Subject: Palletizer for bagged goods

We build bag-filling lines for feed, seed and fertilizer mills. Our customers still stack sacks by hand and cannot find people to do it. Please design a robot that takes full bags from a roller pick-up conveyor, which belongs to the machine, and stacks them on pallets. We expect to build 60 a year.

Bags weigh up to 50 kg. They lie up to 480 mm wide and 150 mm thick, and are about 800 mm long. Many are woven and leak a little dust. They leave our filling line 940 mm above the floor. We need 240 bags an hour, with bags turned between layers so that the stack locks. There is a pallet on each side of the incoming bags. The farthest bag centre is 1.75 m from the machine's own centre. Pallets are 150 mm high, and the finished stack reaches 1.6 m from the floor.

Mills are cramped. The robot's base must stand on a 1.2 m square, and nothing may rise above 3.5 m. Robot and conveyor together must stay under 1.8 t, because the installers bring a small forklift. The site gives 380 V three-phase, 11 kW, and air at 6 bar. We supply the control cabinet, which stands apart. A bag must not fall if power or air fails. The tool face should follow ISO 9409-1 with the 125 mm circle, so that we can offer other grippers later.

We are a steel fabrication and assembly shop. Our press brake is 2 m long. Our mills cannot take the largest weldments; those go to an outside boring mill, which is slow and dear. Parts and labour should stay near €20,000 a machine, without the cabinet.

Regards,
Head of Production

# The design

**What 240 bags an hour asks**

Each bag has 15 s. The arm must lift 50 kg, swing it to either side, turn it, and set it down anywhere from a 150 mm pallet to a 1.6 m stack. The worst load case is a bag at full stretch while the lift accelerates at 1.5 m/s². The second is the stretched arm running into its slew stop.

**A column instead of a gantry or a tilting arm**

A gantry over two pallets needs posts outside them, far beyond a 1.2 m square. A tilting arm fits, but its shoulder holds the load against gravity. A gripper of about 58 kg with a bag, at 1.75 m, asks 108 × 9.81 × 1.75 = 1.9 kN·m before the arm's own weight.

I choose a slewing column with a lifting carriage and two level links on upright joints. The elbow and wrist then only accelerate the load; their bearings carry its weight. Two links of 980 mm reach 1,960 mm. The wrist turns through 360° for the locking pattern.

**Lifting at 600 mm/s**

The carriage travels 1,680 mm, plus 35 mm to a buffer at each end. A 40 mm ball screw with 20 mm lead would turn at 1,800 rpm. Over 2 m its safe speed against whirling is about 1,300 rpm. A steeper lead would turn slowly enough, but a long screw of that kind costs far more than chain, so it loses.

Two 10B-1 roller chains run from the carriage over 42-tooth sprockets to a counterweight. I estimate carriage and inner link at 101 kg, outer link at 55 kg and gripper at 58 kg, so 264 kg moves with a bag. Without a counterweight the worm gearbox would need 264 × 11.3 × 0.106 = 316 N·m on every upward ramp, which uses up its whole 315 N·m rating. With 166 kg on the other side it needs (98 × 9.81 + 430 × 1.5) × 0.106 = 170 N·m. The motor gives 10 × 40 × 0.71 = 284 N·m. Balancing the whole arm would add about 50 kg to lift and slew, and the drive does not need it.

**Column and rails under the stretched arm**

About the rails, the moment is (108 × 1.74 + 55 × 1.21 + 101 × 0.3) × 11.3 = 3.2 kN·m. The column is stock tube, 406 × 203 × 7.9 mm. With the carriage at the top of its working stroke, bending of the tube lowers the gripper by about 0.8 mm.

The guide blocks are 190 mm apart on each rail, so each carries 3.2 / 0.19 / 2 = 8.4 kN with the arm straight. With the elbow bent 45° a sideways load joins in, and the two add up to about 10 kN. That calls for size 35 rails. A wider spacing would be kinder to them, but the upper bellows needs the room above the blocks to fold.

**Slew, elbow and wrist drives**

Stretched and loaded, everything that slews has about 620 kg·m² of inertia. The slew motor gives 15 × 20 × 5.78 × 0.81 = 1,400 N·m, which reaches 75°/s in about 0.6 s. The energy is then 0.5 × 620 × 1.31² = 530 J. Two buffers at each end take 720 J. The turning parts run on a sealed four-point ball ring.

The elbow gives 6 × 121 × 0.8 = 580 N·m. Its reducer's main bearings see (108 × 0.98 + 55 × 0.45) × 11.3 = 1.5 kN·m of tipping against 2.16 kN·m allowed. The wrist gives 1.27 × 80 × 0.7 = 71 N·m, and ends in a steel flange to ISO 9409-1-125. All four servos have brakes and absolute encoders.

**Holding a dusty woven bag**

Suction leaks through woven cloth and drops the bag when the vacuum fails. Side clamps must squeeze hard. I put fingers under the bag: two jaws, each with seven 12.7 mm stainless rods. A press plate steadies the bag from above with 290 N. If all fourteen rods share that and the bag on the lift's ramp, each carries (50 × 11.3 + 290) / 14 = 61 N, and bending is 61 × 180 / 201 = 55 MPa.

The worst closing torque has half the bag and half the press plate's force at the finger tips: (283 + 145) × 0.165 = 71 N·m a jaw. A 63 mm cylinder at 5 bar gives 1,560 × 0.0655 = 102 N·m. Pilot-operated check valves sit in the cylinder ports, so a burst hose does not open a jaw. The jaws move out in steps, for sacks 385 to 545 mm wide.

**A conveyor the fingers can pass through**

Fingers and rollers share a 105 mm pitch. A centred finger has 17.6 mm to each roller and 9 mm to each side of its slot in the side plates. The belt dips under idlers between the rollers to leave those gaps free.

**Stock, plate and two trips outside**

At 60 a year, castings would need patterns and still need machining. The price aim therefore decides for laser-cut mild steel plate and sawn stock tube, welded, with bought drives and bearings. The seats of the slewing ring, the rails and the arm's reducers are machined after welding, because welding pulls them out of true.

Only the column and the carriage with its inner link go to the outside boring mill. The column is screwed to the turntable through two foot bars with six M16 screws, so each is machined by itself. The rear casing is 2,423 mm tall, longer than the press brake, so it is three flat panels welded at the corners. Gripper plates and beams are aluminium, to spare the wrist and elbow.

**Leads and hoses**

Leads enter at the base connector, rise through the slewing ring and hang from a peg in the column, so that the slew twists a long free length. A cable chain of 100 mm bend radius follows the carriage. Conduit arches over the elbow and hangs in a loop at the wrist. One air hose reaches the gripper, where the valves sit.

**Building and servicing it**

The base is anchored first, then the ring, turntable and column. Slew backlash is set before the drive plate is dowelled. Rails, counterweight and head drive follow, then the arm and the gripper, which is built on the bench. Bellows, hood and casing close the machine. The conveyor is lined up with the fingers on site.

Both bolt circles of the ring can be retightened on the finished machine, through holes in the turntable and pedestal. The bellows peel back for the chain adjusters, and the carriage's grease nipples are outside.

**Check against the brief**

- Payload 50 kg: the drives and bearings worked out above carry it. The welded links are still to be tested at full stretch and against the slew stop, rail life is to be worked out from the 10 kN, and the worm gearbox's 315 N·m is to be confirmed by its maker.
- 240 bags an hour: a bottom-layer cycle adds up to about 11 s (lift moves 5.5 s, swings 4.6 s, jaws 1.2 s). To be tested.
- Stack 1.6 m: met. At the top of the stroke the opening fingers clear about 1,810 mm. The spare height is for fresh bags that stand proud.
- Pallet 150 mm: met. The fingers' sweep can go down to 130 mm.
- Reach 1.75 m on both sides: met, with 1,960 mm and 330° of slew.
- Bags 480 × 150 mm: met. The jaws take 545 mm, and the press plate starts 184 mm above the fingers. The 800 mm length fits too: the jaws are open at both ends, and their fingers span 643 mm.
- Infeed at 940 mm: met, with roller tops at 939 mm.
- Base and height: met, with a 1,000 mm square plate and about 3,160 mm over the motor leads.
- Mass under 1.8 t: 1,480 kg estimated; to be weighed.
- Supply: met. The motors' ratings add up to 8.0 kW, about 9.4 kW drawn at 85% efficiency, and the cylinders are sized for 6 bar.
- Tool face: met in its pattern, with six M10 threads and a 10 mm dowel hole on the 125 mm circle, and an 80 mm pilot. The pilot's H7 fit and the 160 mm rim's h8 must still be added to the flange's close sizes.
- Bag held without power or air: provided for by brakes and check valves; to be tested. The press plate sinks by its own weight.
- Dust: sealed bearings and bellows; to be tested.
- €20,000: not costed; parts and labour must be priced before release. Stock tube, plate, chains and only two jobs for the outside boring mill serve it.

Two weak spots stay open. The conveyor's belt runs uncovered over the roller ends. It needs a fixed cover that leaves the finger slots free, which isn't in the model yet, and you must tell us whether the conveyor will stand inside a fence. The pick-up point lies 1,949 mm out, where the arm is almost straight and has only about 11 mm of reach left, so the conveyor must move closer in.

design.py (build123d, millimetres) builds the pieces and their assembly, and ends with product, the parts list, where each made piece names the folder of its shop programs. Its other words: bodies: what moves as one, the first standing still; joins: how the copies of a body hold; joints: a tree, each at 0 in the pose drawn; stops: copies that meet at the end of a range; loops: pins that close a linkage; couples: gears, screws, belts and cables; cables: drawn only; order: each copy with the way it comes from, and how far; show: about six seconds of the product at work; stands: false if it is held, hung or bolted down; mounted: what a wall, door or bench holds; slings: cloth or cord fast to two bodies; carries: the load of its use; yearly: how many are made in a year; spec: the ratings, loads, sizes and flows of such a product; drives: what moves each axis; tools: tool points with their payload; tolerances: datums, sizes and fits that matter, by piece. Part 1 of 6:

FILE: design.py
"""Four-axis column palletizer for 50 kg bags, with its roller pick-up conveyor."""

import math
from functools import cache

from build123d import *


# ---------------------------------------------------------------- stock and standard sizes
T1_5, T2, T3, T5, T6, T8, T10, T13, T16, T19, T25 = 1.52, 1.9, 3.04, 4.76, 6.35, 7.94, 9.53, 12.7, 15.88, 19.05, 25.4
PITCH = {3: 0.5, 4: 0.7, 5: 0.8, 6: 1, 8: 1.25, 10: 1.5, 12: 1.75, 16: 2, 20: 2.5}
CLEAR = {3: 3.4, 4: 4.5, 5: 5.5, 6: 6.6, 8: 9, 10: 11, 12: 13.5, 16: 17.5, 20: 22}
CAP_HEAD = {3: (5.5, 2.5), 4: (7, 3), 5: (8.5, 4), 6: (10, 5), 8: (13, 6), 10: (16, 8), 12: (18, 10), 16: (24, 14)}  # ISO 4762: head, key
BUTTON_HEAD = {4: (7.6, 2.5), 5: (9.5, 3), 6: (10.5, 4), 8: (14, 5)}  # ISO 7380: head, key
HEX_HEAD = {8: (13, 5.3)}  # ISO 4017: flats, height
GLAND_L = {16: 8, 20: 9, 32: 10}  # length of a gland's thread
HEAVY_WASHER = {8: 4, 10: 4, 12: 6}  # DIN 7349: thickness
NUT = {8: (13, 6.8), 10: (16, 8.4), 12: (18, 10.8), 20: (30, 18)}  # ISO 4032: flats, height
# Servo flange: pilot, bolt circle, screw, flange thickness, shaft, shaft length, key width
SERVO = {130: (110, 145, 8, 14, 22, 55, 6), 60: (50, 70, 5, 8, 14, 30, 5)}
SLEW_MOTOR_L, LIFT_MOTOR_L, ELBOW_MOTOR_L, WRIST_MOTOR_L = 190, 185, 185, 132
BUFFER_D, BUFFER_H, SMALL_BUFFER, BUFFER_STUD = 50, 50, 30, 12
SLEW_BUFFER_D, SLEW_BUFFER_H = 62, 54  # two a side take 720 J; the stretched arm with a bag brings 530 J at full speed
CORD, GROOVE_W, SQUEEZED = 3, 4, 2.3  # O-rings: cord, groove and fitted height
GAP = 0.1  # between the fixed and the moving part of a bought unit
FIT, RING_FIT = 0.04, 0.1  # off a spigot's diameter, and at the slewing ring's two pilots
LEAD = 0.5  # lead-in chamfer
EDGE, FINE_EDGE, PLASMA_EDGE, CORNER_R = 0.5, 0.3, 1, 2  # cut edges that a hand meets are broken: milled on plate; brushed, or on sheet under 2; on a plasma cut

# ---------------------------------------------------------------- axes
SLEW_POSE, ELBOW_POSE, WRIST_POSE = 12, -21, 9
INNER_L = OUTER_L = 980
SLEW_SWING, ELBOW_SWING, WRIST_SWING = 165, 135, 180
WRIST_MID = 115  # the middle of the wrist's turn has the valve box ahead of the link, so that the conduit never winds round it
LIFT_UP, LIFT_DOWN = 620, 1060  # working stroke: the opening fingers clear a stack 1800 high, and reach down to the pallet
SWITCH_RUN, OVERTRAVEL = 8, 35  # from each end of the working stroke to its limit switch, and to its buffers
TOP_STOP, BOTTOM_STOP = LIFT_UP + OVERTRAVEL, LIFT_DOWN + OVERTRAVEL

# ---------------------------------------------------------------- base
FLOOR_W, FLOOR_R, ANCHOR_PITCH, STUD_H = 1000, 50, 880, 75
PEDESTAL_D, PEDESTAL_WALL = 406.4, 12.7
SEAT_Z, SEAT_T, SEAT_PLATE, SEAT_D, SEAT_BORE = 250, 28, 31.75, 520, 368
PEDESTAL_H = SEAT_Z - T19
RIBS, RIB_A, RIB_END_H, RIB_KNEE = 8, -3, 159, 315  # the stop lug passes over their low ends
BASE_R, GUARD_TOP, GUARD_FROM, GUARD_ARC = 430, 220, -163, 168
GUARD_SLOTS, GUARD_SLOT_W, GUARD_SCREW_Z = (25, 70, 160), 7, 162
INLET_A, INLET_R, INLET_Z = 191, 395, 100
WINDOW_A, WINDOW_ARC, WINDOW_Z, WINDOWS = RIB_A + 4.5 * 360 / RIBS, 34, (68, 200), (90, 270)
POST_A = RIB_A + 6.5 * 360 / RIBS  # midway between two ribs
POST_T, POST_SHOULDER, POST_TOP, HORN_R = 38.1, 245, 335, (365, 410)  # the pinion's teeth pass 10 inside the horn
STOP_R, STOP_Z = 386, (300, 220)
STOP_LUG_R, STOP_LUG_W, STOP_LUG_H, STOP_LUG_T, STOP_LUG_SPLAY = 418, 90, 152.4, 44, 12  # its faces lie parallel to the post's at half the buffers' stroke
STOP_LUG_A = POST_A - 180 - RIB_A
BASE_EARTH, CONVEYOR_EARTH, TABLE_EARTH = (300, 25), (-170, 0), (-20, 270)

# ---------------------------------------------------------------- slew drive
MODULE, RING_TEETH, PINION_TEETH, TOOTH_W, BACKLASH = 5, 104, 18, 50, 0.2
RING_Z, RING_H, RING_STEP, RACE_D, RING_BORE = SEAT_Z + SEAT_T, 60, 10, 400, 293
RING_BOLTS, OUTER_PCD, INNER_PCD, BOLT_SUNK = 16, 460, 325, 17
SEAT_PILOT, TABLE_PILOT, TABLE_ISLAND, TABLE_RECESS = RACE_D + 2 - RING_FIT, RACE_D - 2 + RING_FIT, 280, 3
PINION_A, PINION_Z, SLEW_RATIO = -93, RING_Z + 2, 20
SPLINES, PINION_BORE, SPLINE_D, SPLINE_W = 8, 36, 40, 7  # ISO 14, centred on the bore; the peak of 450 N m puts 70 MPa on the flanks
SPLINE_R, SPLINE_CLEAR, SPLINE_PLAY, SPLINE_LEAD = 0.5, 0.4, 0.14, 2.5  # its sliding fit: off the shaft's tips, and off the width of its teeth
CENTRES = MODULE * (RING_TEETH + PINION_TEETH) / 2
KEY_W, KEY_H, KEY_SUNK, HUB_KEYWAY = 10, 8, 5, 3.3  # DIN 6885, shaft of 35
DRIVE_PLATE, DRIVE_SCREW_PITCH, DRIVE_HOLE = (190, 150), (160, 116), 132
DRIVE_SEAT, DRIVE_SEAT_R, DRIVE_DOWEL, DRIVE_DOWEL_X = (196, 160, 1), 10, (10, 30), 80  # the seat is milled, and left bare
PLANET_D, PLANET_H, PLANET_PILOT, PLANET_PCD, SNOUT_GAP = 125, 117, 90, 108, 3

# ---------------------------------------------------------------- turntable and column
TABLE_Z, TABLE_T = RING_Z + RING_H + RING_STEP - TABLE_RECESS, T25
TABLE_TOP = TABLE_Z + TABLE_T
SKIRT_R, SKIRT_Z, SKIRT_SCREW_Z, SKIRT_A = 426, 222, 325, -148
SKIRT_ARC, SKIRT_HOLE, SKIRT_HOLE_A = 179.5, 7, (10, 90, 170)
TABLE_HOLE_X, TABLE_HOLE_D, KEY_HOLE_A, KEY_HOLE_D, HOME_A, END_ZONE_A = 58, 90, (150, 210), 32, 60, 11.8
COLUMN_W, COLUMN_D, COLUMN_WALL, COLUMN_Z, COLUMN_TOP = 406.4, 203.2, 7.94, TABLE_TOP + 1, 2795
COLUMN_L = COLUMN_TOP - COLUMN_Z
HEAD_TOP = COLUMN_TOP + T13
# The column and the inner link are too big for the shop's mills, and are machined outside on a horizontal boring mill.
# The column is screwed down by two bars, so that it and the turntable are each machined by itself
FOOT_BAR, FOOT_SCREW_OUT, FOOT_SCREW_Y, FOOT_SEAT = (240, 38.1, 20), 21, (-102, 0, 102), (292, 50, 1)
HAND_HOLE_D, HAND_HOLE_Y, HAND_HOLE_Z = 150, -60, (600, 1835, 2660)
PEG_D, PEG_HOLE, PEG_WALL, PEG_L, PEG_OUT, PEG_Y, PEG_Z = 63.5, 63.8, 3, 175, 8, 80, 1750
CASING_BACK, CASING_FRONT, CASING_GAP, CASING_SCREW_X = -225, 4, 1, -15
CASING_LUG_L, CASING_LUG_Z = 56, (740, 1370, 2000, 2630)
PAD_W, PAD_T = 50.8, 15.5
RAIL_Y, RAIL_Z, RAIL_HOLES, RAIL_PITCH, RAIL_END = 145, 605, 27, 80, 20
RAIL_L = 2 * RAIL_END + (RAIL_HOLES - 1) * RAIL_PITCH
RAIL_W, RAIL_H, BLOCK_W, BLOCK_L, BLOCK_H, BLOCK_HOLES = 34, 29, 70, 112, 55, 50  # HGR35 and HGH35CA
BLOCK_PORT, PORT_ELBOW = 39, 8  # HGH35CA: its M6 x 0.75 grease port over the foot of the rail
RAIL_X = COLUMN_D + PAD_T
SHELF_TOP, STOP_Y, STOP_X = 457, 63, 229
SWITCH_Y, SWITCH_OUT, SWITCH_GAP, SWITCH_NOTCH = 45, 8, 2.5, 20
BELLOWS_X, FOLDS, FOLD_DEPTH, FOLD_WALL = (208, 288), 36, 30, 1
FRAME_X, FRAME_SCREW_X, FRAME_SCREW_Y = 256, 263, (-80, 0, 80)
SLEW_GLAND, LOOM_PLUG_Z, SPARE_ENTRY = (134, 435), 1835, (174, 1825)
HEAD_GLANDS, FAR_GLAND_X = ((-24, -85), (-24, -120)), 60

# ---------------------------------------------------------------- lift drive
CHAIN_PITCH, CHAIN_LINKS, CHAIN_Y, SPROCKET_TEETH, IDLER_TEETH, LIFT_RATIO = 15.875, 157, 20, 42, 17, 40  # ISO 606 10B-1
SPROCKET_R, CHAIN_IDLER_R = (CHAIN_PITCH / 2 / math.sin(math.pi / teeth) for teeth in (SPROCKET_TEETH, IDLER_TEETH))
SPROCKET_W, HUB_END, HEAD_SLOT_W = 9, 65, 2 * CHAIN_Y + 28
SHAFT_X, SHAFT_D, COLLAR_D = 118, 35, 44
PILLOW_H, PILLOW_HOLES, PILLOW_FOOT, PILLOW_W = 95, 127, 18, 43  # UCPH207
SHAFT_H = PILLOW_H + T8
SHAFT_Z = HEAD_TOP + SHAFT_H
WORM_W, WORM_CENTRES, WORM_FACE, WORM_FOOT, WORM_HOLES = 140, 90, 131, 12, (140, 100)  # NMRV090
WORM_Y, PILLOW_Y = -HUB_END - WORM_W / 2, HUB_END + PILLOW_W / 2
SHAFT_KEYS = ((WORM_Y, 100), (-41, 45), (41, 45))
HOOD_X, HOOD_R, HOOD_BACK, HOOD_Y, HOOD_FOOT, HOOD_SCREW_Y = 98, 146, 240, (-60, 122), 26, (-35, 100)
WEIGHT_X, WEIGHT_Z, WEIGHT_T, WEIGHT_W, WEIGHT_H, WEIGHT_NOTCH = -118, 1105, 152.4, 284, 480, (120, 62)
WEIGHT_BUFFER_Y, YOKE_SCREW_Y, YOKE_EYE = 40, 120, 60
ROD_DOWEL, ROD_DOWEL_HOLE, ROD_FLOAT = (10, 30), 10.2, 3
ROD_D, ROD_Y, ROD_HOLE, ROD_DOWEL_SUNK, CAP_OFFSET, BUSH_D, BUSH_L = 31.75, 165, 32.3, 12, 28, 44.45, 19.05
BUSH_BORE = ROD_D + 0.3  # the bushes tilt 0.9 degrees, where the counterweight's flame-cut ends are out by 0.7
CHAIN_IDLER_H, CHAIN_IDLER_W, IDLER_LUG_W = 40, 18.3, 64
CHAIN_IDLER_X = WEIGHT_X + CHAIN_IDLER_R  # the chains drop plumb over the middle of the counterweight
IDLER_SPACER_L = 2 * CHAIN_Y - CHAIN_IDLER_W
ANCHOR_HEAD, ANCHOR_EYE, ANCHOR_SHANK = 30, 22, 85
ADJUSTER_SHANK, ADJUSTER_RISE = 360, 22  # through both lips of the carriage, with 11 of adjustment each way

# ---------------------------------------------------------------- carriage and inner link
# The carriage is a sleeve: the upper bellows folds into it, and its top passes the head plate
CARRIAGE_Z, CARRIAGE_H, CHEEK_X, CHEEK_GAP = 1735, 480, 200, 4
LIP_TOP, LIP_W, BLOCK_PITCH, BLOCK_PAD = 2040, 190, 190, (76.2, 19)
CARRIAGE_W = COLUMN_W + 2 * (CHEEK_GAP + T6)
CARRIAGE_TOP, BLOCK_Z = CARRIAGE_Z + CARRIAGE_H, (CARRIAGE_Z + LIP_TOP) / 2
PLATE_X = RAIL_X + BLOCK_H + BLOCK_PAD[1]
FACE_X = PLATE_X + T16
BRACE_SCREW_Y, BRACE_SCREW_Z = -175, (2130, 2170)
NIPPLE_X, NIPPLE_Z, NIPPLE_D, NIPPLE_IN, NIPPLE_LEAN = 258, (1785, 1762), 10, 10, (0, 50)  # flush, since the cable chain passes over them
INNER_Z, INNER_H, INNER_W = 1892, 158, 200
FLARE_L, FLARE_H, GUSSET_L, GUSSET_H, GUSSET_Y = 210, 155, 190, 118, 80
WING_L, WING_W, WING_Z = 145, 95, 1985
JOINT_D, JOINT_WALL, NOSE_H, NOSE_SLOPE = 254, 6.35, 144, 9
WELD_GAP, VENT = 0.4, 10
BRACKET_W, BRACKET_H, BRACKET_Y, BRACKET_HOLE = 66, 115, 40, 32.5
INNER_BRACKET_X, OUTER_BRACKET_X, CONDUIT_D = 816, (311, 812), 28
TRACK_R, TRACK_H, TRACK_W, TRACK_X, TRACK_Y, TRACK_LINK = 100, 35, 54, 207, -244, 45
TRACK_LOW, TRACK_FIXED, TRACK_MOVING = 1380, 1765, 2200
TRACK_WALL, TRACK_PIN, TRACK_END = 1.5, 12, 36
TRACK_PLATE, TRACK_SCREW_DROP, TRACK_SCREW_PITCH, LEDGE_W = (30, 54), 18, (24, 16), 30
TRACK_BACK = TRACK_X + TRACK_R - TRACK_H / 2 - T6

# ---------------------------------------------------------------- elbow, outer link and wrist
ELBOW_RATIO, WRIST_RATIO, SPIGOT, SPIGOT_ROOM = 121, 80, 4, 4.5
# Reducer: flange, its thickness, body, output, length, bolt circle, screws, output circle, output screws
CYCLOID = (222, 20, 190, 160, 86, 204, (16, 8), 110, (8, 10))  # RV-80E
STRAIN_WAVE = (138, 16, 113, 80, 46, 125, (12, 6), 55, (8, 8))  # size 32
ELBOW_SEAT_T, ELBOW_FLANGE_T, WRIST_SEAT_T = 28, T19, 18
SEAT_SEAL, FLANGE_SEAL, SEAT_GROOVE, GREASE_VENT_R = 170, 150, SPIGOT + SQUEEZED - SPIGOT_ROOM, 76
ELBOW_FLANGE_Z = INNER_Z - CYCLOID[4] + SPIGOT - ELBOW_FLANGE_T
OUTER_Z, OUTER_H, OUTER_W, BOSS_TOP = 1698, 102, 152, 1882
BOSS_WALL = 9.53  # the outer link bears on the boss's open lower rim
ELBOW_STOP_R, ELBOW_STOP_W, ELBOW_LUG_A, ELBOW_OVERRUN = 150, 36, 12, 1.5
ELBOW_STOP_Z, ELBOW_STOP_A = BOSS_TOP - T19 / 2, ELBOW_SWING + ELBOW_OVERRUN + ELBOW_LUG_A
MARK_D, MARK_DEPTH, MARK_IN, MASTER_D, MASTER_R = 3, 2, 6, 10, 120  # the elbow's zero marks and the wrist's zero pin
TIP_D, TIP_WALL, TAPER_X, TAPER_A = 203.2, 4.76, 750, 6
COVER_PCD, SPACER_L = 200, 90
TOOL_D, TOOL_PCD, TOOL_PILOT, TOOL_POCKET, TOOL_LAND, HUB_H = 160, 125, 80, 16, 20, 35  # ISO 9409-1-125-6-M10
TOOL_Z = OUTER_Z - STRAIN_WAVE[4] + SPIGOT - HUB_H

# ---------------------------------------------------------------- gripper
TOP_PLATE, TOP_RECESS, RECESS_D, TOP_SCREW_X, DOWEL_SLOT = (260, 490), 3, TOOL_D + 0.1, 75, (14, 10.04)
DOWEL_DEPTH, TOP_EAR = 11, (100, 64)
BEAM, BEAM_L, BEAM_Y, BEAM_SLOT, BEAM_CORE, LIP = 80, 670, 205, 20, 30, 4.5  # 80 x 80 profile, slot 8
BEAM_TOP = TOOL_Z + TOP_RECESS - T19
BEARING_PLATE, JAW_PILLOW_H, JAW_PILLOW_HOLES, JAW_PILLOW_FOOT, JAW_INSERT = (170, 80), 36.5, 105, 15, (19.8, 14.3)  # UCP205-16
JAW_X, JAW_Z, JAW_SHAFT_D = 190, BEAM_TOP - BEAM - T5 - JAW_PILLOW_H, 25.4
ARM_Y, ARM_HUB_R, ARM_OUT, ARM_L, SLEEVE_D, SLEEVE_PCD = 252.5, 42, 60, 195, 36, 46
SLEEVE_FLANGE_D, SLEEVE_FLANGE_T, SLEEVE_NOSE = 56, 8, 5
FINGERS, FINGER_D, FINGER_X, FINGER_TOP, FINGER_DROP, FINGER_L, FINGER_R = 7, 12.7, 15, 72, 238, 180, 32
BAR, BAR_L, BAR_DROPS, FINGER_HOLE, FINGER_TIP = 25.4, 670, (90, 177), 12.9, 2
CRANK_L, CRANK_Y, CRANK_HUB_R, HUB_BORE, JAW_STROKE, EYE_R = 72, 120, 27, 25.44, 60, 16
CRANK_HUB_L, CRANK_KEY, CRANK_KEY_SUNK, SET_SCREW = 38.1, (8, 7, 36), 4, (8, 10)  # DIN 6885, for the stalled cylinder's 122 N m
CROSS_PIN_D, SLEEVE_PIN_L = 8, 35  # ISO 8752
CRANK_A = math.degrees(math.asin(JAW_STROKE / 2 / CRANK_L))
PIN_Z = JAW_Z + CRANK_L * math.cos(math.radians(CRANK_A))
# ISO 15552 bore 63 with rear clevis MP2 and rod clevis ISO 8140 M16 x 1.5; each fork: width, gap
JAW_BORE, BARREL_W, BARREL_X, PIN_D, REAR_FORK, ROD_FORK = 63, 75, (32, 153 + JAW_STROKE), 16, (70, 40), (32, 16.2)
CYLINDER_L = 262 + 2 * JAW_STROKE  # from pin to pin, with the rod out
LUG_X, LUG_W = JAW_X + JAW_STROKE / 2 - CYLINDER_L, 38.1
LUG_SCREWS, LUG_HOLES = 20, 6  # each jaw moves out in four steps with its cylinder, for sacks 385 to 545 wide
PRESS_BODY, PRESS_HOLES, PRESS_STROKE, PRESS_HEAD = (93, 42, 137.5), (78, 30), 100, 16  # MGPM25-100
PRESS_GUIDE_D, PRESS_GUIDE_X, PRESS_GUIDE_OUT = 16, 32, 24  # MGPM25-100: its guide rods stand out of its rear face
PRESS_PLATE, PRESS_SEAT, PRESS_SPACER, BYPASS_D = (220, 500, 20), 8, (100, 50), 18
PRESS_Z = BEAM_TOP - T13 - PRESS_BODY[2] - PRESS_HEAD  # the plate moves from 184 down to 84 over the fingers
BOX_X, BOX_Z, BOX_W, BOX_H, BOX_D, BOX_LIP = 40, 1484, 110, 160, 70, 17
FOAM, FOAM_FITTED, BOX_END_IN, LID_RIM = 3, 2, 2, 12  # the gaskets are drawn at their free thickness
BOX_FRONT = BOX_D - T1_5 - FOAM_FITTED
BOARD, BOARD_HOLES, BOARD_Z, BOARD_POST = (74, 64, 1.6), (64, 54), 119, 10
LOOM_SOCKET, VALVE_SOCKET, REED_SOCKETS = (-17, -18), (1, -20), ((13, -20), (23, -20))
VALVE_Z, VALVE_SCREW_X, BOX_SCREW_X, BOX_PLUG_Z = 27, 32, 18, 78
VALVE_BASE, VALVE_BACK, VALVE_WINDOW = (76, 64), T1_5 + FOAM_FITTED, (52, 24)

# ---------------------------------------------------------------- conveyor
CONVEYOR_X, CONVEYOR_Y = 1945, -197.5
ROLLERS, ROLLER_PITCH, ROLLER_Z, ROLLER_D, ROLLER_WALL = 14, 105, 910, 57.15, 3
ROLLER_Y = [(k - (ROLLERS - 1) / 2) * ROLLER_PITCH for k in range(ROLLERS)]
ROLLER_TUBE, PLUG_SUNK, STUB_D, STUB_END = (-290, 258), 12, 20, 331
SIDE_X, TOOTH_L, TOOTH_TOP, SLOT_Z, END_TOP, FAR_END = 335, 74, 880, 826, 822, 750
SIDE_IN, NEAR_END = SIDE_X - T3, ROLLER_Y[0] - TOOTH_L / 2
HOUSING_H, HOUSING_FOOT, HOUSING_HOLES, INSERT_W = 15, 13, ((-16, -42), (16, -42), (0, -69)), 31  # UCFB204
HOUSING_X = SIDE_IN - HOUSING_H
SHOULDER_X = HOUSING_X - 18
DECK_Z, DECK_W, DECK_OUT, MOTOR_SHELF_W = 590, 110, 385, 130
DECK_TOP = DECK_Z + T6
LEG, LEG_X, LEG_Y, LEG_WALL, FOOT = (50.8, 76.2), 345, 420, 3, (80, 160)
CROSS_BRACE, CROSS_Z, LONG_BRACE, LONG_Z = (50.8, 38.1), 180, (38.1, 76.2), 205
BELT_X, BELT_W, BELT_T, BELT_SEAT_D, IDLER_D, IDLER_Z = 268, 24, 2.5, 50, 40, 788
IDLER_BAR, IDLER_STUD_D = 31.75, 15
TAKE_UP, TAKE_UP_RANGE, TAKE_UP_SCREW_Y, SLIDER = (598, 680), (660, 735), 618, (44.45, 40)
PULLEY_D, PULLEY_X, DRIVE_D, GEARMOTOR_H, GEARMOTOR_X, GEARMOTOR_W = 80, 262, 25, 60, 106, 92  # NMRV050
GEARMOTOR_L, GEARMOTOR_HOLES, GEARMOTOR_FOOT = 120, (70, 80), 7  # NMRV050
DRIVE_Z, DRIVE_END, FLANGE_HOLES = DECK_TOP + GEARMOTOR_H, 370, 70  # UCF205
DRIVE_KEYS = ((GEARMOTOR_X, 70), (PULLEY_X + 22, 32))
TAIL_Z = DRIVE_Z - (PULLEY_D - IDLER_D) / 2
TRAY, TRAY_Z, TRAY_Y, TRAY_SCREW_Z = 76.2, 603, (-610, -360, -150, 60, 280, 495), (644, 670)
TRAY_ENDS, SOCKET, BAG_SENSOR_Z = (-640, 560), (-100, 705), 995
STOP_PLATE, STOP_PLATE_Z, STOP_LEG_X, STOP_LEG_W, STOP_SCREW_Z = (500, 150), 955, 200, 60, (730, 795)


# ---------------------------------------------------------------- modelling aids
UP, DOWN = (Align.CENTER, Align.CENTER, Align.MIN), (Align.CENTER, Align.CENTER, Align.MAX)
FLIP, FRONT, SIDE = Rot(180, 0, 0), Location(Plane.XZ), Location(Plane.YZ)
CUT = Mode.SUBTRACT


def facing(x, y, z, normal):
    """A place on a face, with z along the face's outward normal."""
    return Location(Plane(origin=(x, y, z), z_dir=normal))


def polar(r, angle):
    return r * math.cos(math.radians(angle)), r * math.sin(math.radians(angle))


def circle_of(count, pcd, z=0, start=0, turn=Location()):
    return [Pos(*polar(pcd / 2, start + 360 * k / count), z) * turn for k in range(count)]


def grid_of(dx, dy, z=0, turn=Location()):
    return [Pos(i * dx / 2, j * dy / 2, z) * turn for i in (-1, 1) for j in (-1, 1)]


def moved(where, spots):
    return [where * spot for spot in spots]


def raised(spots, by):
    return [spot * Pos(0, 0, by) for spot in spots]


def holes(spots, d, depth):
    with Locations(*spots):
        Cylinder(d / 2, depth, align=DOWN, mode=CUT)


def blind_taps(spots, d, depth):
    holes(spots, d, depth)
    holes(spots, round(d - PITCH[d], 1), depth + 3 * PITCH[d])


def block(x, y, z, mode=Mode.ADD):
    """A box between two values on each axis."""
    with Locations((x[0], y[0], z[0])):
        Box(x[1] - x[0], y[1] - y[0], z[1] - z[0], align=Align.MIN, mode=mode)


def rod(where, d, start, end, mode=Mode.ADD):
    """A cylinder along the z of a place."""
    with Locations(where * Pos(0, 0, start)):
        Cylinder(d / 2, end - start, align=UP, mode=mode)


def mouth(d, z):
    """The lead-in of a bore about z, in a face that looks up."""
    with Locations((0, 0, z)):
        Cone(d / 2, d / 2 + LEAD, LEAD, align=DOWN, mode=CUT)


def break_edges(part, size=EDGE, inside=False):
    """Chamfers the outline of a plate or shell on both faces; inside: also the holes that it has so far."""
    chamfer([edge for face in part.faces().sort_by(SortBy.AREA)[-2:] for edge in (face if inside else face.outer_wire()).edges()], size)


def brush_edges(part, t):
    """Chamfers the outline of a folded sheet on both faces, before its holes are cut."""
    rims = [face for face in part.faces() if any(abs(edge.length - t) < 0.001 for edge in face.edges())]
    chamfer([edge for face in rims for edge in face.edges() if abs(edge.length - t) > 0.001], FINE_EDGE)


def outline(*points):
    with BuildSketch() as sketch:
        with BuildLine():
            Polyline(*points, close=True)
        make_face()
    return sketch.sketch


def seal_groove(bore, z, depth):
    revolve(Plane.XZ * outline((bore / 2, z), (bore / 2, z + depth), (bore / 2 + GROOVE_W, z + depth), (bore / 2 + GROOVE_W, z)), Axis.Z, mode=CUT)


def turned(*profile):
    """Revolves (radius, z) points about z."""
    revolve(Plane.XZ * outline(*profile), Axis.Z)


def tube(d, wall, length):
    turned((d / 2 - wall, 0), (d / 2, 0), (d / 2, length), (d / 2 - wall, length))


def strip(t, *points):
    """The section of sheet folded along a centre line, with an inside radius of one thickness."""
    with BuildSketch() as sketch:
        with BuildLine():
            FilletPolyline(*points, radius=1.5 * t)
        trace(line_width=t)
    return sketch.sketch


def box_section(w, h, wall):
    with BuildSketch() as sketch:
        RectangleRounded(w, h, 2 * wall)
        RectangleRounded(w - 2 * wall, h - 2 * wall, wall, mode=CUT)
    return sketch.sketch


def hexagon(flats):
    with BuildSketch() as sketch:
        RegularPolygon(flats / 2, 6, major_radius=False)
    return sketch.sketch


def key_section(length, width):
    with BuildSketch() as sketch:
        SlotOverall(length, width)
    return sketch.sketch


def spline_section(minor, major, width):
    with BuildSketch() as tooth:
        Rectangle(major, width, align=(Align.MIN, Align.CENTER))
        Circle(major / 2, mode=Mode.INTERSECT)
        fillet(tooth.vertices().filter_by(lambda v: v.X > 0 and abs(v.Y) > width / 4), SPLINE_R)
    with BuildSketch() as sketch:
        Circle(minor / 2)
        with PolarLocations(0, SPLINES):
            add(tooth.sketch)
    return sketch.sketch


def involute_gear(teeth, backlash, start, root):
    """Spur teeth of 20 degrees; the first tooth is centred on the angle start, and root is the radius at its foot."""
    pitch_r, pressure = MODULE * teeth / 2, math.radians(20)
    base_r, root_r, tip_r = pitch_r * math.cos(pressure), pitch_r - 1.25 * MODULE, pitch_r + MODULE

    def half(r):
        roll = math.acos(min(base_r / r, 1))
        return math.degrees((math.pi * MODULE / 2 - backlash) / 2 / pitch_r + math.tan(pressure) - pressure - math.tan(roll) + roll)

    foot_r = max(base_r, root_r + root)
    flank = [foot_r + (tip_r - foot_r) * f for f in (0, 0.1, 0.3, 0.6, 1)]
    foot, spread = half(foot_r), math.degrees(root / root_r)
    with BuildSketch() as tooth:
        with BuildLine():
            for hand in (-1, 1):
                Spline(*[polar(r, hand * half(r)) for r in flank])
                Spline(polar(foot_r, hand * foot), *[polar(root_r + up * root, hand * (foot + out * spread)) for up, out in ((0.8, 0.12), (0.35, 0.33), (-0.02, 1))])
                Line(polar(root_r - 0.02 * root, hand * (foot + spread)), (root_r - 5, 0))
            ThreePointArc(*[polar(tip_r, hand * half(tip_r)) for hand in (-1, 0, 1)])
        make_face()
    with BuildSketch() as sketch:
        Circle(root_r)
        with PolarLocations(0, teeth, start):
            add(tooth.sketch)
    return sketch.sketch


ALONG_X, ALONG_Y, ALONG_Z = SIDE, Rot(-90, 0, 0), Location()


# ================================================================ standard parts
@cache
def cap_screw(d, length):
    head, key = CAP_HEAD[d]
    with BuildPart() as part:
        turned((0, -length), (d / 2 - LEAD, -length), (d / 2, LEAD - length), (d / 2, 0), (head / 2, 0), (head / 2, 0.9 * d), (head / 2 - 0.1 * d, d), (0, d))
        extrude(Plane.XY.offset(d) * hexagon(key), -0.55 * d, mode=CUT)
    return part.part


@cache
def button_screw(d, length):
    head, key = BUTTON_HEAD[d]
    with BuildPart() as part:
        turned((0, -length), (d / 2 - LEAD, -length), (d / 2, LEAD - length), (d / 2, 0), (head / 2, 0), (head / 2, 0.1 * d), (0.42 * head, 0.3 * d), (0.24 * head, 0.55 * d), (0, 0.55 * d))
        extrude(Plane.XY.offset(0.55 * d) * hexagon(key), -0.35 * d, mode=CUT)
    return part.part


@cache
def hex_screw(d, length):
    flats, height = HEX_HEAD[d]
    with BuildPart() as part:
        extrude(hexagon(flats), height)
        turned((0, -length), (d / 2 - LEAD, -length), (d / 2, LEAD - length), (d / 2, 0), (0, 0))
    return part.part


@cache
def set_screw(d, length):
    with BuildPart() as part:
        turned((0, -length), (d / 2 - 0.6, -length), (d / 2, 0.6 - length), (d / 2, 0), (0, 0))
        extrude(hexagon(d / 2), -0.4 * length, mode=CUT)
    return part.part


@cache
def nut(d, insert=0):
    flats, height = NUT[d]
    with BuildPart() as part:
        extrude(hexagon(flats), height)
        if insert:
            rod(ALONG_Z, 0.9 * flats, height, height + insert)
        rod(ALONG_Z, d, 0, height + insert, CUT)
    return part.part


@cache
def washer(bore, outside, t):
    with BuildPart() as part:
        turned((bore / 2, 0), (outside / 2, 0), (outside / 2, t), (bore / 2, t))
    return part.part


@cache
def pin(d, length):
    with BuildPart() as part:
        Cylinder(d / 2, length, align=UP)
        chamfer(part.edges().filter_by(GeomType.CIRCLE), 1)
    return part.part


@cache
def spring_pin(length):
    # ISO 8752 as driven in, with its slot closed up
    r = CROSS_PIN_D / 2
    with BuildPart() as part:
        turned((0.6 * r, 0), (r - LEAD, 0), (r, 1), (r, length - 1), (r - LEAD, length), (0.6 * r, length))
    return part.part


@cache
def stud(d, length):
    with BuildPart() as part:
        Cylinder(d / 2, length, align=DOWN)
    return part.part


@cache
def parallel_key(w, h, length):
    with BuildPart() as part:
        extrude(key_section(length, w), h)
    return part.part


@cache
def gland(thread, bore):
    with BuildPart() as part:
        extrude(hexagon(thread + 4), 5)
        turned((0, -GLAND_L[thread]), (thread / 2, -GLAND_L[thread]), (thread / 2, 5), (thread / 2 + 1, 5), (thread / 2 + 1, 14), (thread / 2 - 2, 18), (0, 18))
        rod(ALONG_Z, bore, -GLAND_L[thread], 18, CUT)
    return part.part


@cache
def panel_nut(thread, flats):
    with BuildPart() as part:
        extrude(hexagon(flats), 4)
        rod(ALONG_Z, thread, 0, 4, CUT)
    return part.part


@cache
def blanking_plug():
    with BuildPart() as part:
        turned((0, -GLAND_L[16]), (8, -GLAND_L[16]), (8, 0), (11, 0), (11, 8), (9, 10), (0, 10))
        extrude(Plane.XY.offset(10) * hexagon(8), -6, mode=CUT)
    return part.part


@cache
def angled_plug():
    """M32 bulkhead connector; its outlet lies over the cable chain and points to -y."""
    out = -TRACK_Y - COLUMN_W / 2
    with BuildPart() as part:
        extrude(hexagon(38), 6)
        rod(ALONG_Z, 32, -8, out)
        with Locations((0, 0, out)):
            Sphere(17)
        rod(Pos(0, 0, out) * FRONT, 33, 0, 22)
        rod(Pos(0, 0, out) * FRONT, 40, 22, 42)
    return part.part


@cache
def barrel_sensor(d, length):
    """Threaded from its sensing face at z = 0 back to its lead."""
    with BuildPart() as part:
        rod(ALONG_Z, d, 0, length - 10)
        rod(ALONG_Z, d - 3, length - 10, length - 4)
        rod(ALONG_Z, 5, length - 4, length)
    return part.part


@cache
def ring_terminal():
    """For an M6 screw; its barrel points to +x."""
    with BuildPart() as part:
        turned((3.2, 0), (6, 0), (6, 1), (3.2, 1))
        block((5, 12), (-2.5, 2.5), (0, 1))
        block((10, 20), (-2.5, 2.5), (0, 5))
    return part.part


@cache
def buffer(d, height, thread):
    with BuildPart() as part:
        turned((0, -BUFFER_STUD), (thread / 2, -BUFFER_STUD), (thread / 2, 0), (d / 2, 0), (d / 2, height - 3), (d / 2 - 3, height), (0, height))
    return part.part


@cache
def profile_buffer():
    """A hollow barrel; its shouldered screw is driven through the open end."""
    h, end, bore = SLEW_BUFFER_H, 0.3 * SLEW_BUFFER_D, 11
    with BuildPart() as part:
        with BuildSketch(Plane.XZ):
            with BuildLine():
                Polyline((end, h), (bore, h), (bore, 14), (0, 14), (0, -BUFFER_STUD), (6, -BUFFER_STUD), (6, 0), (end, 0))
                ThreePointArc((end, 0), (SLEW_BUFFER_D / 2, h / 2), (end, h))
            make_face()
        revolve(axis=Axis.Z)
    return part.part


@cache
def o_ring(bore):
    with BuildPart() as part:
        Torus((bore + CORD) / 2, CORD / 2)
    return part.part


@cache
def grease_nipple():
    with BuildPart() as part:
        extrude(hexagon(11), 4)
        turned((0, -5.5), (5, -5.5), (5, 0), (2.5, 0), (2.5, 7), (3.25, 8.5), (2.5, 10.5), (0, 10.5))
    return part.part


@cache
def grease_elbow():
    """Its outlet for the line points to +x."""
    with BuildPart() as part:
        extrude(hexagon(10), 3)
        rod(ALONG_Z, 6, -5, 0)
        rod(ALONG_Z, 9, 3, PORT_ELBOW + 5)
        rod(Pos(0, 0, PORT_ELBOW) * ALONG_X, 8, 0, 12)
    return part.part


@cache
def bulkhead_nipple():
    """Screwed into a wall from inside, up to its shoulder at z = 0; its inlet for the line swivels, and points to +x."""
    r = NIPPLE_D / 2
    with BuildPart() as part:
        extrude(hexagon(14), -4)
        turned((0, -NIPPLE_IN - 5), (r, -NIPPLE_IN - 5), (r, T6), (3.5, T6), (1, T6 - 2.5), (0, T6 - 2.5))
        rod(Pos(0, 0, -NIPPLE_IN) * ALONG_X, 8, 0, 12)
    return part.part


# ================================================================ servos and reducers
def servo_screws(frame, z=0, turn=Location()):
    return circle_of(4, SERVO[frame][1], z, 45, turn)


def servo_sockets(frame, length):
    """Mouths of the power and the encoder plug."""
    return (frame / 2 + 24, 0, length - 0.5 * frame), (frame / 2 + 16, 0, length - 0.12 * frame)


@cache
def servo_case(frame, length):
    """Flange face at z = 0, brake and encoder in the tail."""
    pilot, _, screw, flange, shaft, _, _ = SERVO[frame]
    tail = length - 0.24 * frame
    with BuildPart() as part:
        with BuildSketch():
            RectangleRounded(frame, frame, frame / 20)
        extrude(amount=tail)
        with BuildSketch(Plane.XY.offset(flange)):
            with PolarLocations(0.66 * frame, 4, 45):
                Rectangle(0.36 * frame, frame)
        extrude(amount=length, mode=CUT)
        with BuildSketch(Plane.XY.offset(flange + 12)):
            with PolarLocations(frame / 2, 3, 90, 270):
                with Locations((0, -frame / 12), (0, frame / 12)):
                    Rectangle(frame / 20, frame / 16)
        extrude(amount=tail - flange - 24, mode=CUT)
        rod(ALONG_Z, 0.86 * frame, tail, length)
        for screw_head in circle_of(4, 0.72 * frame, length, 45):  # the encoder cover's screws
            rod(screw_head, 0.07 * frame, 0, 0.03 * frame)
            extrude(screw_head * hexagon(0.03 * frame), 0.03 * frame, mode=CUT)
        for z in (flange + 6, tail - 6):  # seams of the end shields
            with BuildSketch(Plane.XY.offset(z)):
                Rectangle(2 * frame, 2 * frame)
                Rectangle(frame - 1.6, frame - 1.6, mode=CUT)
            extrude(amount=1, mode=CUT)
        rod(ALONG_Z, pilot - FIT, -3, 0)
        for (x, _, z), d in zip(servo_sockets(frame, length), (0.1 * frame + 12, 0.06 * frame + 9)):
            rod(Pos(0, 0, z) * ALONG_X, d, 0.3 * frame, x - 5)
            rod(Pos(0, 0, z) * ALONG_X, d / 2, x - 5, x)
        rod(ALONG_Z, shaft + 2 * GAP, -3, tail, CUT)
        rod(ALONG_Z, 0.56 * frame + 1, 20 - GAP, 0.62 * length + GAP, CUT)
        holes(servo_screws(frame, flange), CLEAR[screw], flange)
    return part.part


@cache
def servo_rotor(frame, length):
    _, _, _, _, shaft, reach, key = SERVO[frame]
    with BuildPart() as part:
        turned((0, -reach), (shaft / 2 - 1, -reach), (shaft / 2, 1 - reach), (shaft / 2, 20), (0.28 * frame, 20), (0.28 * frame, 0.62 * length),
               (shaft / 2, 0.62 * length), (shaft / 2, length - 0.24 * frame - 1), (0, length - 0.24 * frame - 1))
        block((0, shaft / 2 + 0.4 * key), (-key / 2, key / 2), (2 - reach, -12))
    return part.part


@cache
def input_hub(frame, d, start, end, bearing):
    """A reducer's keyed input with its bearing or gear, measured from the motor's flange face."""
    _, _, _, _, shaft, reach, key = SERVO[frame]
    with BuildPart() as part:
        rod(ALONG_Z, d, start, end)
        rod(ALONG_Z, d + 12, -bearing - 10, -bearing)
        rod(ALONG_Z, shaft, -reach - 1, end, CUT)
        block((0, shaft / 2 + 0.5 * key), (-key / 2, key / 2), (-reach - 1, end), CUT)
    return part.part


def input_bearing(motor, d, bearing):
    rod(motor, d + 12 + 2 * GAP, -bearing - 10 - GAP, GAP - bearing, CUT)


def case_screws(reducer, z=0):
    return circle_of(reducer[6][0], reducer[5], z, 180 / reducer[6][0])


def output_screws(reducer, z):
    return circle_of(reducer[8][0], reducer[7], z, 0, FLIP)


@cache
def reducer_case(reducer, hub_d, hole):
    """Flange face at z = 0, output downward."""
    # Its gears, main bearings and lip seal are left out
    flange, t, body, output, length, *_ = reducer
    hub, race, seal = hub_d / 2 + GAP, output / 2 + 6 + GAP, output / 2 + GAP
    with BuildPart() as part:
        turned((hub, SPIGOT), ((body - FIT) / 2 - LEAD, SPIGOT), ((body - FIT) / 2, SPIGOT - LEAD), ((body - FIT) / 2, 0), (flange / 2, 0), (flange / 2, -t), (body / 2, -t),
               (body / 2, 7 - length), (seal, 7 - length), (seal, 15 - length), (race, 15 - length), (race, -4), (hub, -4))
        holes(case_screws(reducer), hole, t)
    return part.part


@cache
def reducer_output(reducer, hub_d, open_centre):
    _, _, _, output, length, _, _, _, (_, screw) = reducer
    hub, race, r = hub_d / 2 + GAP, output / 2 + 6, (output - FIT) / 2
    with BuildPart() as part:
        turned((0, -length), (r - LEAD, -length), (r, LEAD - length), (r, 15 + GAP - length), (race, 15 + GAP - length), (race, -4 - GAP), (hub, -4 - GAP),
               (hub, -length / 2 - GAP), (0, -length / 2 - GAP))
        input_bearing(ALONG_Z, hub_d, 4 + GAP)
        if open_centre:
            rod(ALONG_Z, 2 * hub, -length, 0, CUT)
        holes(output_screws(reducer, -length), screw, 2 * screw + 2)
    return part.part


PLANET_TAPS = circle_of(8, PLANET_PCD, 0, 22.5, FLIP)
PINION_DROP = TABLE_TOP - DRIVE_SEAT[2] + T13 - PINION_Z
SNOUT_END = TOOTH_W + SNOUT_GAP - PINION_DROP


@cache
def planetary_case():
    """Its snout reaches down through the turntable, and holds the lower output bearing just over the pinion."""
    snout = (PLANET_PILOT - FIT) / 2
    with BuildPart() as part:
        turned((0, SNOUT_END), (snout - 1, SNOUT_END), (snout, SNOUT_END + 1), (snout, 0), (PLANET_D / 2, 0), (PLANET_D / 2, 79), (0, 79))
        with BuildSketch(Plane.XY.offset(79)):
            RectangleRounded(130, 130, 8)
        extrude(amount=PLANET_H - 79)
        rod(ALONG_Z, SERVO[130][0], PLANET_H - 5, PLANET_H, CUT)
        rod(ALONG_Z, 40 + 2 * GAP, 0, PLANET_H, CUT)
        rod(ALONG_Z, 50 + 2 * GAP, SNOUT_END, 12, CUT)
        rod(ALONG_Z, 84, 12, 55, CUT)
        input_bearing(Pos(0, 0, PLANET_H), 40, 25)
        holes(PLANET_TAPS, 8, 20)
        holes(servo_screws(130, PLANET_H), 8, 20)
    return part.part


@cache
def planetary_output():
    """Its splines end just inside the pinion, so that the end screw clamps the pinion against the shoulder."""
    end, shoulder, r = 1 - PINION_DROP, TOOTH_W - PINION_DROP, SPLINE_D / 2
    with BuildPart() as part:
        extrude(Plane.XY.offset(end) * spline_section(PINION_BORE - FIT, SPLINE_D - SPLINE_CLEAR, SPLINE_W - SPLINE_PLAY), shoulder - end)
        revolve(Plane.XZ * outline((r - SPLINE_LEAD, end), (r, end), (r, end + SPLINE_LEAD)), Axis.Z, mode=CUT)
        turned((0, shoulder), (25, shoulder), (25, 12 + GAP), (42 - GAP, 12 + GAP), (42 - GAP, 55 - GAP), (0, 55 - GAP))
        holes([Pos(0, 0, end) * FLIP], 12, 28)
    return part.part


WORM_MOTOR = Location(Plane((-WORM_FACE, 0, WORM_CENTRES), (0, 0, 1), (-1, 0, 0)))
WORM_SCREWS = grid_of(*WORM_HOLES, WORM_FOOT - SHAFT_H)


@cache
def worm_case():
    """Origin on the hollow shaft, which runs along y; the worm lies above it, along x."""
    worm = Pos(0, 0, WORM_CENTRES) * ALONG_X
    with BuildPart() as part:
        with BuildSketch(Plane.XZ):
            with Locations((0, (132 - SHAFT_H) / 2)):
                RectangleRounded(200, 132 + SHAFT_H, 8)
        extrude(amount=65, both=True)
        for y in ((-65, -38), (38, 65)):
            block((-92, 92), y, (WORM_FOOT - SHAFT_H, 120), CUT)
        rod(ALONG_Y, 116, -62, 62)
        rod(ALONG_Y, 160, -48, 48)
        rod(ALONG_Y, 76, -67, 67)
        block((94, 100), (-52, 52), (20 - SHAFT_H, WORM_CENTRES - 20), CUT)  # the end face is ribbed round its edge
        rod(worm, 80, 94, 104)
        rod(worm, 62, 101, 104, CUT)  # the worm's sunk end cap
        extrude(Plane.YZ.offset(94) * Pos(0, 5) * hexagon(19), 9)  # oil plug
        rod(worm, 92, 14 - WORM_FACE, -100)
        with BuildSketch(Plane(WORM_MOTOR)):
            RectangleRounded(130, 130, 8)
        extrude(amount=-14)
        rod(WORM_MOTOR, SERVO[130][0], -5, 0, CUT)
        rod(worm, 40 + 2 * GAP, -WORM_FACE, 80 + GAP, CUT)
        rod(ALONG_Y, 50 + 2 * GAP, -70, 70, CUT)
        rod(ALONG_Y, 149, -20 - GAP, 20 + GAP, CUT)
        input_bearing(WORM_MOTOR, 40, 25)
        holes(WORM_SCREWS, 13, WORM_FOOT)
        holes(grid_of(*WORM_HOLES, 132), 13, 12)  # a long hexagon key reaches the foot's screws through these
        holes(moved(WORM_MOTOR, servo_screws(130)), 8, 14)
        holes([face * spot for face in (FRONT, ALONG_Y) for spot in circle_of(8, 138, 48, 22.5)], 10, 12)  # for an output flange, unused
    return part.part


@cache
def worm_wheel():
    with BuildPart() as part:
        rod(ALONG_Y, 50, -WORM_W / 2, WORM_W / 2)
        rod(ALONG_Y, 148, -20, 20)
        with Locations(ALONG_Y):
            Torus(WORM_CENTRES, 20 + GAP, mode=CUT)  # the wheel's throat
        rod(ALONG_Y, SHAFT_D, -WORM_W / 2, WORM_W / 2, CUT)
        block((-KEY_W / 2, KEY_W / 2), (-WORM_W / 2, WORM_W / 2), (0, SHAFT_D / 2 + HUB_KEYWAY), CUT)
    return part.part


@cache
def gearmotor_case():
    """Origin on the hollow shaft, which runs along x; the motor points to -y."""
    motor = Pos(0, 0, 50) * FRONT
    with BuildPart() as part:
        block((-43, 43), (-GEARMOTOR_L / 2, GEARMOTOR_L / 2), (-GEARMOTOR_H, 84))
        for x in ((-43, -18), (18, 43)):
            block(x, (-56, 56), (GEARMOTOR_FOOT - GEARMOTOR_H, 77), CUT)
        rod(ALONG_X, 70, -43, 43)
        rod(motor, 120, GEARMOTOR_L / 2, 80)
        rod(motor, 138, 80, 290)
        block((-110, -60), (-200, -115), (10, 90))
        rod(Pos(0, -160, 50) * ALONG_X, 20, -120, -110)
        rod(Pos(0, -160, 50) * ALONG_X, 10, -124, -120)
        rod(ALONG_X, 40 + 2 * GAP, -43, 43, CUT)
        rod(ALONG_X, 76, -15 - GAP, 15 + GAP, CUT)
        holes(GEARMOTOR_SCREWS, 8.5, GEARMOTOR_FOOT)
    return part.part


GEARMOTOR_SCREWS = grid_of(*GEARMOTOR_HOLES, -GEARMOTOR_H, FLIP)


@cache
def gearmotor_output():
    with BuildPart() as part:
        rod(ALONG_X, 40, -GEARMOTOR_W / 2, GEARMOTOR_W / 2)
        rod(ALONG_X, 75, -15, 15)
        rod(ALONG_X, DRIVE_D, -GEARMOTOR_W / 2, GEARMOTOR_W / 2, CUT)
        block((-GEARMOTOR_W / 2, GEARMOTOR_W / 2), (-4, 4), (0, DRIVE_D / 2 + HUB_KEYWAY), CUT)
    return part.part


# ================================================================ bearings and guides
RING_START = RIB_A + 180 / RING_BOLTS
OUTER_BOLTS = circle_of(RING_BOLTS, OUTER_PCD, 0, RING_START)
INNER_BOLTS = circle_of(RING_BOLTS, INNER_PCD, 0, 180 / RING_BOLTS)
BALL_Z = (RING_H + RING_STEP) / 2


@cache
def slewing_outer():
    """The slewing ring's toothed ring, with a gap of its teeth toward the pinion."""
    with BuildPart() as part:
        extrude(involute_gear(RING_TEETH, BACKLASH / 2, SLEW_POSE + PINION_A + 180 / RING_TEETH, 1.2), TOOTH_W)
        rod(ALONG_Z, 502, TOOTH_W, RING_H)
        rod(ALONG_Z, RACE_D + 2, 0, RING_H, CUT)
        with Locations((0, 0, BALL_Z)):
            Torus(RACE_D / 2, 12.5 + GAP, mode=CUT)
        holes(raised(OUTER_BOLTS, RING_H), CLEAR[16], RING_H)
        holes(raised(OUTER_BOLTS, RING_H), 26, BOLT_SUNK)
    return part.part


@cache
def slewing_inner():
    with BuildPart() as part:
        turned((RING_BORE / 2, RING_STEP), (RACE_D / 2 - 1, RING_STEP), (RACE_D / 2 - 1, RING_STEP + RING_H), (RING_BORE / 2, RING_STEP + RING_H))
        with Locations((0, 0, BALL_Z)):
            Torus(RACE_D / 2, 12.5)  # the row of balls
        holes(raised(INNER_BOLTS, RING_STEP + RING_H), CLEAR[16], RING_H)
    return part.part


@cache
def insert_ring(bore, back, front):
    """Inner ring and balls of an insert bearing, along z."""
    # The two grub screws that lock it to its shaft are left off
    r = bore / 2
    with BuildPart() as part:
        turned((r, -back), (r + 5, -back), (r + 5, -5), (r + 10, -5), (r + 10, 5), (r + 5, 5), (r + 5, front), (r, front))
    return part.part


def insert_seat(where, bore):
    rod(where, bore + 10 + 2 * GAP, -40, 40, CUT)
    rod(where, bore + 20 + 2 * GAP, -5 - GAP, 5 + GAP, CUT)


@cache
def pillow_block(bore, height, pitch, foot, width, slot):
    """Origin on the shaft, which runs along y; the foot is below."""
    with BuildPart() as part:
        block((-pitch / 2 - 17, pitch / 2 + 17), (-width / 2, width / 2), (-height, foot - height))
        block((-bore / 2 - 18, bore / 2 + 18), (-12, 12), (-height, 0))
        rod(ALONG_Y, bore + 46, -13, 13)
        insert_seat(ALONG_Y, bore)
        holes([Pos(k * pitch / 2, 0, foot - height) for k in (-1, 1)], slot, foot)  # slots drawn round
    return part.part


HOUSING_BOLTS = [facing(HOUSING_H, y, z, (1, 0, 0)) for y, z in HOUSING_HOLES]

@cache
def roller_housing():
    """Origin in the middle of its bearing; the foot hangs below, with its face toward +x."""
    with BuildPart() as part:
        rod(ALONG_X, 62, -10.5, HOUSING_H)
        with BuildSketch(Plane.YZ.offset(HOUSING_H)):
            Polygon((-26, 0), (-26, -52), (-9, -79), (9, -79), (26, -52), (26, 0), align=None)
        extrude(amount=-HOUSING_FOOT)
        insert_seat(ALONG_X, STUB_D)
        holes(HOUSING_BOLTS, 10, HOUSING_FOOT)
    return part.part


@cache
def flange_housing():
    with BuildPart() as part:
        with BuildSketch():
            RectangleRounded(95, 95, 12)
        extrude(amount=14)
        rod(ALONG_Z, 66, 14, 27)
        insert_seat(Pos(0, 0, 16), DRIVE_D)
        holes(grid_of(FLANGE_HOLES, FLANGE_HOLES, 14), 12, 14)
    return part.part


def rail_section(play):
    w, waist = RAIL_W / 2 + play, RAIL_W / 2 - 4 + play
    side = [(w, 0), (w, 9), (waist, 13), (waist, 18), (w, 22), (w, RAIL_H + play)]
    return outline(*side, *[(-x, y) for x, y in reversed(side)])


RAIL_SCREWS = [Pos(RAIL_END + k * RAIL_PITCH, 0, RAIL_H - 12) for k in range(RAIL_HOLES)]
BLOCK_TAPS = grid_of(BLOCK_HOLES, BLOCK_HOLES, BLOCK_H)
GREASE_PORT = facing(-BLOCK_L / 2, 0, BLOCK_PORT, (-1, 0, 0))


@cache
def rail():
    with BuildPart() as part:
        extrude(Plane.YZ * rail_section(0), RAIL_L, dir=(1, 0, 0))
        holes(raised(RAIL_SCREWS, 12), 14, 12)
        holes(RAIL_SCREWS, CLEAR[8], RAIL_H)
    return part.part


@cache
def rail_block():
    """Its origin lies on the foot of the rail, and its open grease port faces -x; the other is plugged."""
    with BuildPart() as part:
        block((-40, 40), (-BLOCK_W / 2, BLOCK_W / 2), (7.5, BLOCK_H))
        block((-BLOCK_L / 2, BLOCK_L / 2), (1 - BLOCK_W / 2, BLOCK_W / 2 - 1), (8, BLOCK_H - 7))
        extrude(Plane.YZ * rail_section(0.04), BLOCK_L, both=True, mode=CUT)
        holes(BLOCK_TAPS, 8, 12)
        holes([GREASE_PORT], 6, 7)
    return part.part


# ================================================================ chain lift, bellows and cable track
def chain_teeth(teeth, r):
    with BuildSketch() as sketch:
        Circle(r + 4.5)
        with PolarLocations(r, teeth):
            Circle(5.1, mode=CUT)
            Polygon((-2, -4.6), (6, -7.4), (6, 7.4), (-2, 4.6), align=None, mode=CUT)
    return sketch.sketch


@cache
def sprocket():
    """Origin in the middle of the teeth; the hub points to +z and the keyway to +x."""
    with BuildPart() as part:
        extrude(chain_teeth(SPROCKET_TEETH, SPROCKET_R), SPROCKET_W / 2, both=True)
        rod(ALONG_Z, 70, 0, HUB_END - CHAIN_Y)
        rod(ALONG_Z, SHAFT_D, -SPROCKET_W, HUB_END, CUT)
        block((0, SHAFT_D / 2 + HUB_KEYWAY), (-KEY_W / 2, KEY_W / 2), (-SPROCKET_W, HUB_END), CUT)
    return part.part


@cache
def chain_idler():
    with BuildPart() as part:
        extrude(chain_teeth(IDLER_TEETH, CHAIN_IDLER_R), SPROCKET_W / 2, both=True)
        Cylinder(22, 14)
        insert_seat(ALONG_Z, 16.2)
    return part.part


@cache
def chain_anchor(shank):
    """Its tongue takes the chain's connecting link."""
    with BuildPart() as part:
        extrude(hexagon(18), 10)
        block((-7, 7), (-6.5, 6.5), (10, ANCHOR_HEAD))
        rod(ALONG_Z, 12, -shank, 0)
        rod(Pos(0, 0, ANCHOR_EYE) * ALONG_Y, 5.1, -10, 10, CUT)
    return part.part


@cache
def guide_bush():
    """Self-aligning: a bronze ball that tilts in a flanged steel ring."""
    # Ball and ring are drawn as one, with the gap between them at each face
    bore, r, end = BUSH_BORE / 2, BUSH_D / 2 + 0.025, 3 - BUSH_L
    with BuildPart() as part:
        turned((bore + LEAD, end), (r - LEAD, end), (r, end + LEAD), (r, 0), (r + 3, 0), (r + 3, 3), (bore + LEAD, 3), (bore, 3 - LEAD), (bore, end + LEAD))
        for z, inward in ((3, -2), (end, 2)):
            revolve(Plane.XZ * outline((bore + 2, z), (bore + 3, z + inward), (bore + 3, z)), Axis.Z, mode=CUT)
    return part.part


@cache
def bellows(height):
    """Three-sided pleated cover; its open side lies against the column."""
    with BuildPart() as part:
        sections = []
        for k in range(2 * FOLDS + 1):
            back, x, y = BELLOWS_X[0], BELLOWS_X[1] - FOLD_DEPTH * (k % 2), COLUMN_W / 2 - FOLD_DEPTH * (k % 2)
            side = [(back, y - FOLD_WALL), (x - FOLD_WALL, y - FOLD_WALL)], [(x, y), (back, y)]
            far = [[(u, -v) for u, v in reversed(run)] for run in side]
            sections.append(Plane.XY.offset(height * k / 2 / FOLDS) * outline(*side[0], *far[0], *far[1], *side[1]))
        loft(sections, ruled=True)
    return part.part


TRACK_ENDS = [Pos(hand * TRACK_R, 0, top - TRACK_LOW - TRACK_END) * Rot(0, 0, 90 - 90 * hand) for hand, top in ((-1, TRACK_FIXED), (1, TRACK_MOVING))]
TRACK_TAPS = moved(Pos(-TRACK_H / 2, 0, TRACK_END - TRACK_SCREW_DROP) * SIDE * FLIP, grid_of(*TRACK_SCREW_PITCH))


@cache
def cable_track():
    """Cable chain with its origin in the middle of its bend; the links are drawn as one band."""
    fixed, moving = (end.position.Z for end in TRACK_ENDS)
    with BuildLine() as line:
        Line((-TRACK_R, fixed), (-TRACK_R, 0))
        ThreePointArc((-TRACK_R, 0), (0, -TRACK_R), (TRACK_R, 0))
        Line((TRACK_R, 0), (TRACK_R, moving))
    path = Wire(line.edges())
    count, first = round(path.length / TRACK_LINK), TRACK_H / 2 / path.length
    pivots = [first + (1 - 2 * first) * k / count for k in range(count + 1)]
    pivots = [FRONT * Pos(path @ s) * Rot(0, 0, math.degrees(math.atan2((path % s).Y, (path % s).X))) for s in pivots]
    with BuildPart() as part:
        for wall, mode in ((0, Mode.ADD), (TRACK_WALL, CUT)):
            with BuildSketch(Plane.XZ):
                trace(path, TRACK_H - 2 * wall)
            extrude(amount=TRACK_W / 2 - wall, both=True, mode=mode)
        with Locations(*pivots[1:-1]):
            Box(22, TRACK_H + 4, TRACK_W - 16, mode=CUT)
        holes(raised(pivots, TRACK_W / 2), TRACK_PIN, TRACK_W)
    return part.part


@cache
def track_end():
    """Its two tongues reach down into the chain, and their pins snap into its first link."""
    inside = TRACK_W / 2 - TRACK_WALL - GAP
    with BuildPart() as part:
        block((-TRACK_H / 2, TRACK_H / 2), (-TRACK_W / 2, TRACK_W / 2), (GAP, TRACK_END))
        block((-12, 12), (-inside, inside), (-TRACK_H + 6, GAP))
        rod(Pos(0, 0, -TRACK_H / 2) * ALONG_Y, TRACK_PIN - GAP, -inside - 0.8, inside + 0.8)
        block((7 - TRACK_H / 2, TRACK_H / 2), (3 - inside, inside - 3), (0, TRACK_END), CUT)
        block((-12, 12), (2 - inside, inside - 2), (-TRACK_H, 0), CUT)
        holes(TRACK_TAPS, 5, 7)
    return part.part


# ================================================================ gripper units
@cache
def slot_nut():
    with BuildPart() as part:
        extrude(Plane.YZ * outline((-5.8, -6), (5.8, -6), (7.5, -3), (7.5, 0), (-7.5, 0), (-7.5, -3)), 10, both=True)
        rod(ALONG_Z, 8, -6, 0, CUT)
    return part.part


@cache
def beam_cap():
    # The crush ribs on its spigot are left off
    with BuildPart() as part:
        with BuildSketch():
            RectangleRounded(BEAM, BEAM, 4)
        extrude(amount=4)
        with BuildSketch():
            RectangleRounded(BEAM_CORE, BEAM_CORE, 3)
            RectangleRounded(BEAM_CORE - 4, BEAM_CORE - 4, 1, mode=CUT)
        extrude(amount=-12)
    return part.part


CYLINDER_PORTS, REED_X = [Pos(x, 0, -BARREL_W / 2) * FLIP for x in (BARREL_X[0] + 18, BARREL_X[1] - 18)], (75, 140)
PORT_D, PORT_PITCH, PORT_L = 16.7, 1.337, 9  # G3/8
CHECK_D, CHECK_INLET, CHECK_PILOT, CHECK_PILOT_X = 22, 14, 29, 5
PISTON_X = (BARREL_X[1] - 67, BARREL_X[1] - 37)


@cache
def jaw_barrel():
    """Origin on its rear pin, which runs along y; rod toward +x."""
    (back, front), (width, gap), half = BARREL_X, REAR_FORK, BARREL_W / 2
    with BuildPart() as part:
        block((-PIN_D, back), (-width / 2, width / 2), (-PIN_D, PIN_D))
        block((-PIN_D, back - 11), (-gap / 2, gap / 2), (-PIN_D, PIN_D), CUT)
        for start, end, side, corner in ((back - 11, back + 37, BARREL_W, 7), (back + 37, front - 37, BARREL_W - 4, 16), (front - 37, front, BARREL_W, 7)):
            with BuildSketch(Plane.YZ.offset(start)):
                RectangleRounded(side, side, corner)
            extrude(amount=end - start)
        rod(ALONG_X, 45, front, front + 28)
        for x in REED_X:
            block((x, x + 25), (-4, 4), (half - 2, half + 4))  # reed switches
        holes(CYLINDER_PORTS, PORT_D, PORT_L + 3)
        rod(ALONG_X, JAW_BORE, PISTON_X[0] - JAW_STROKE, PISTON_X[1], CUT)
        rod(ALONG_X, 20 + GAP, PISTON_X[1], front + 28, CUT)
        rod(ALONG_Y, PIN_D, -width, width, CUT)
    return part.part
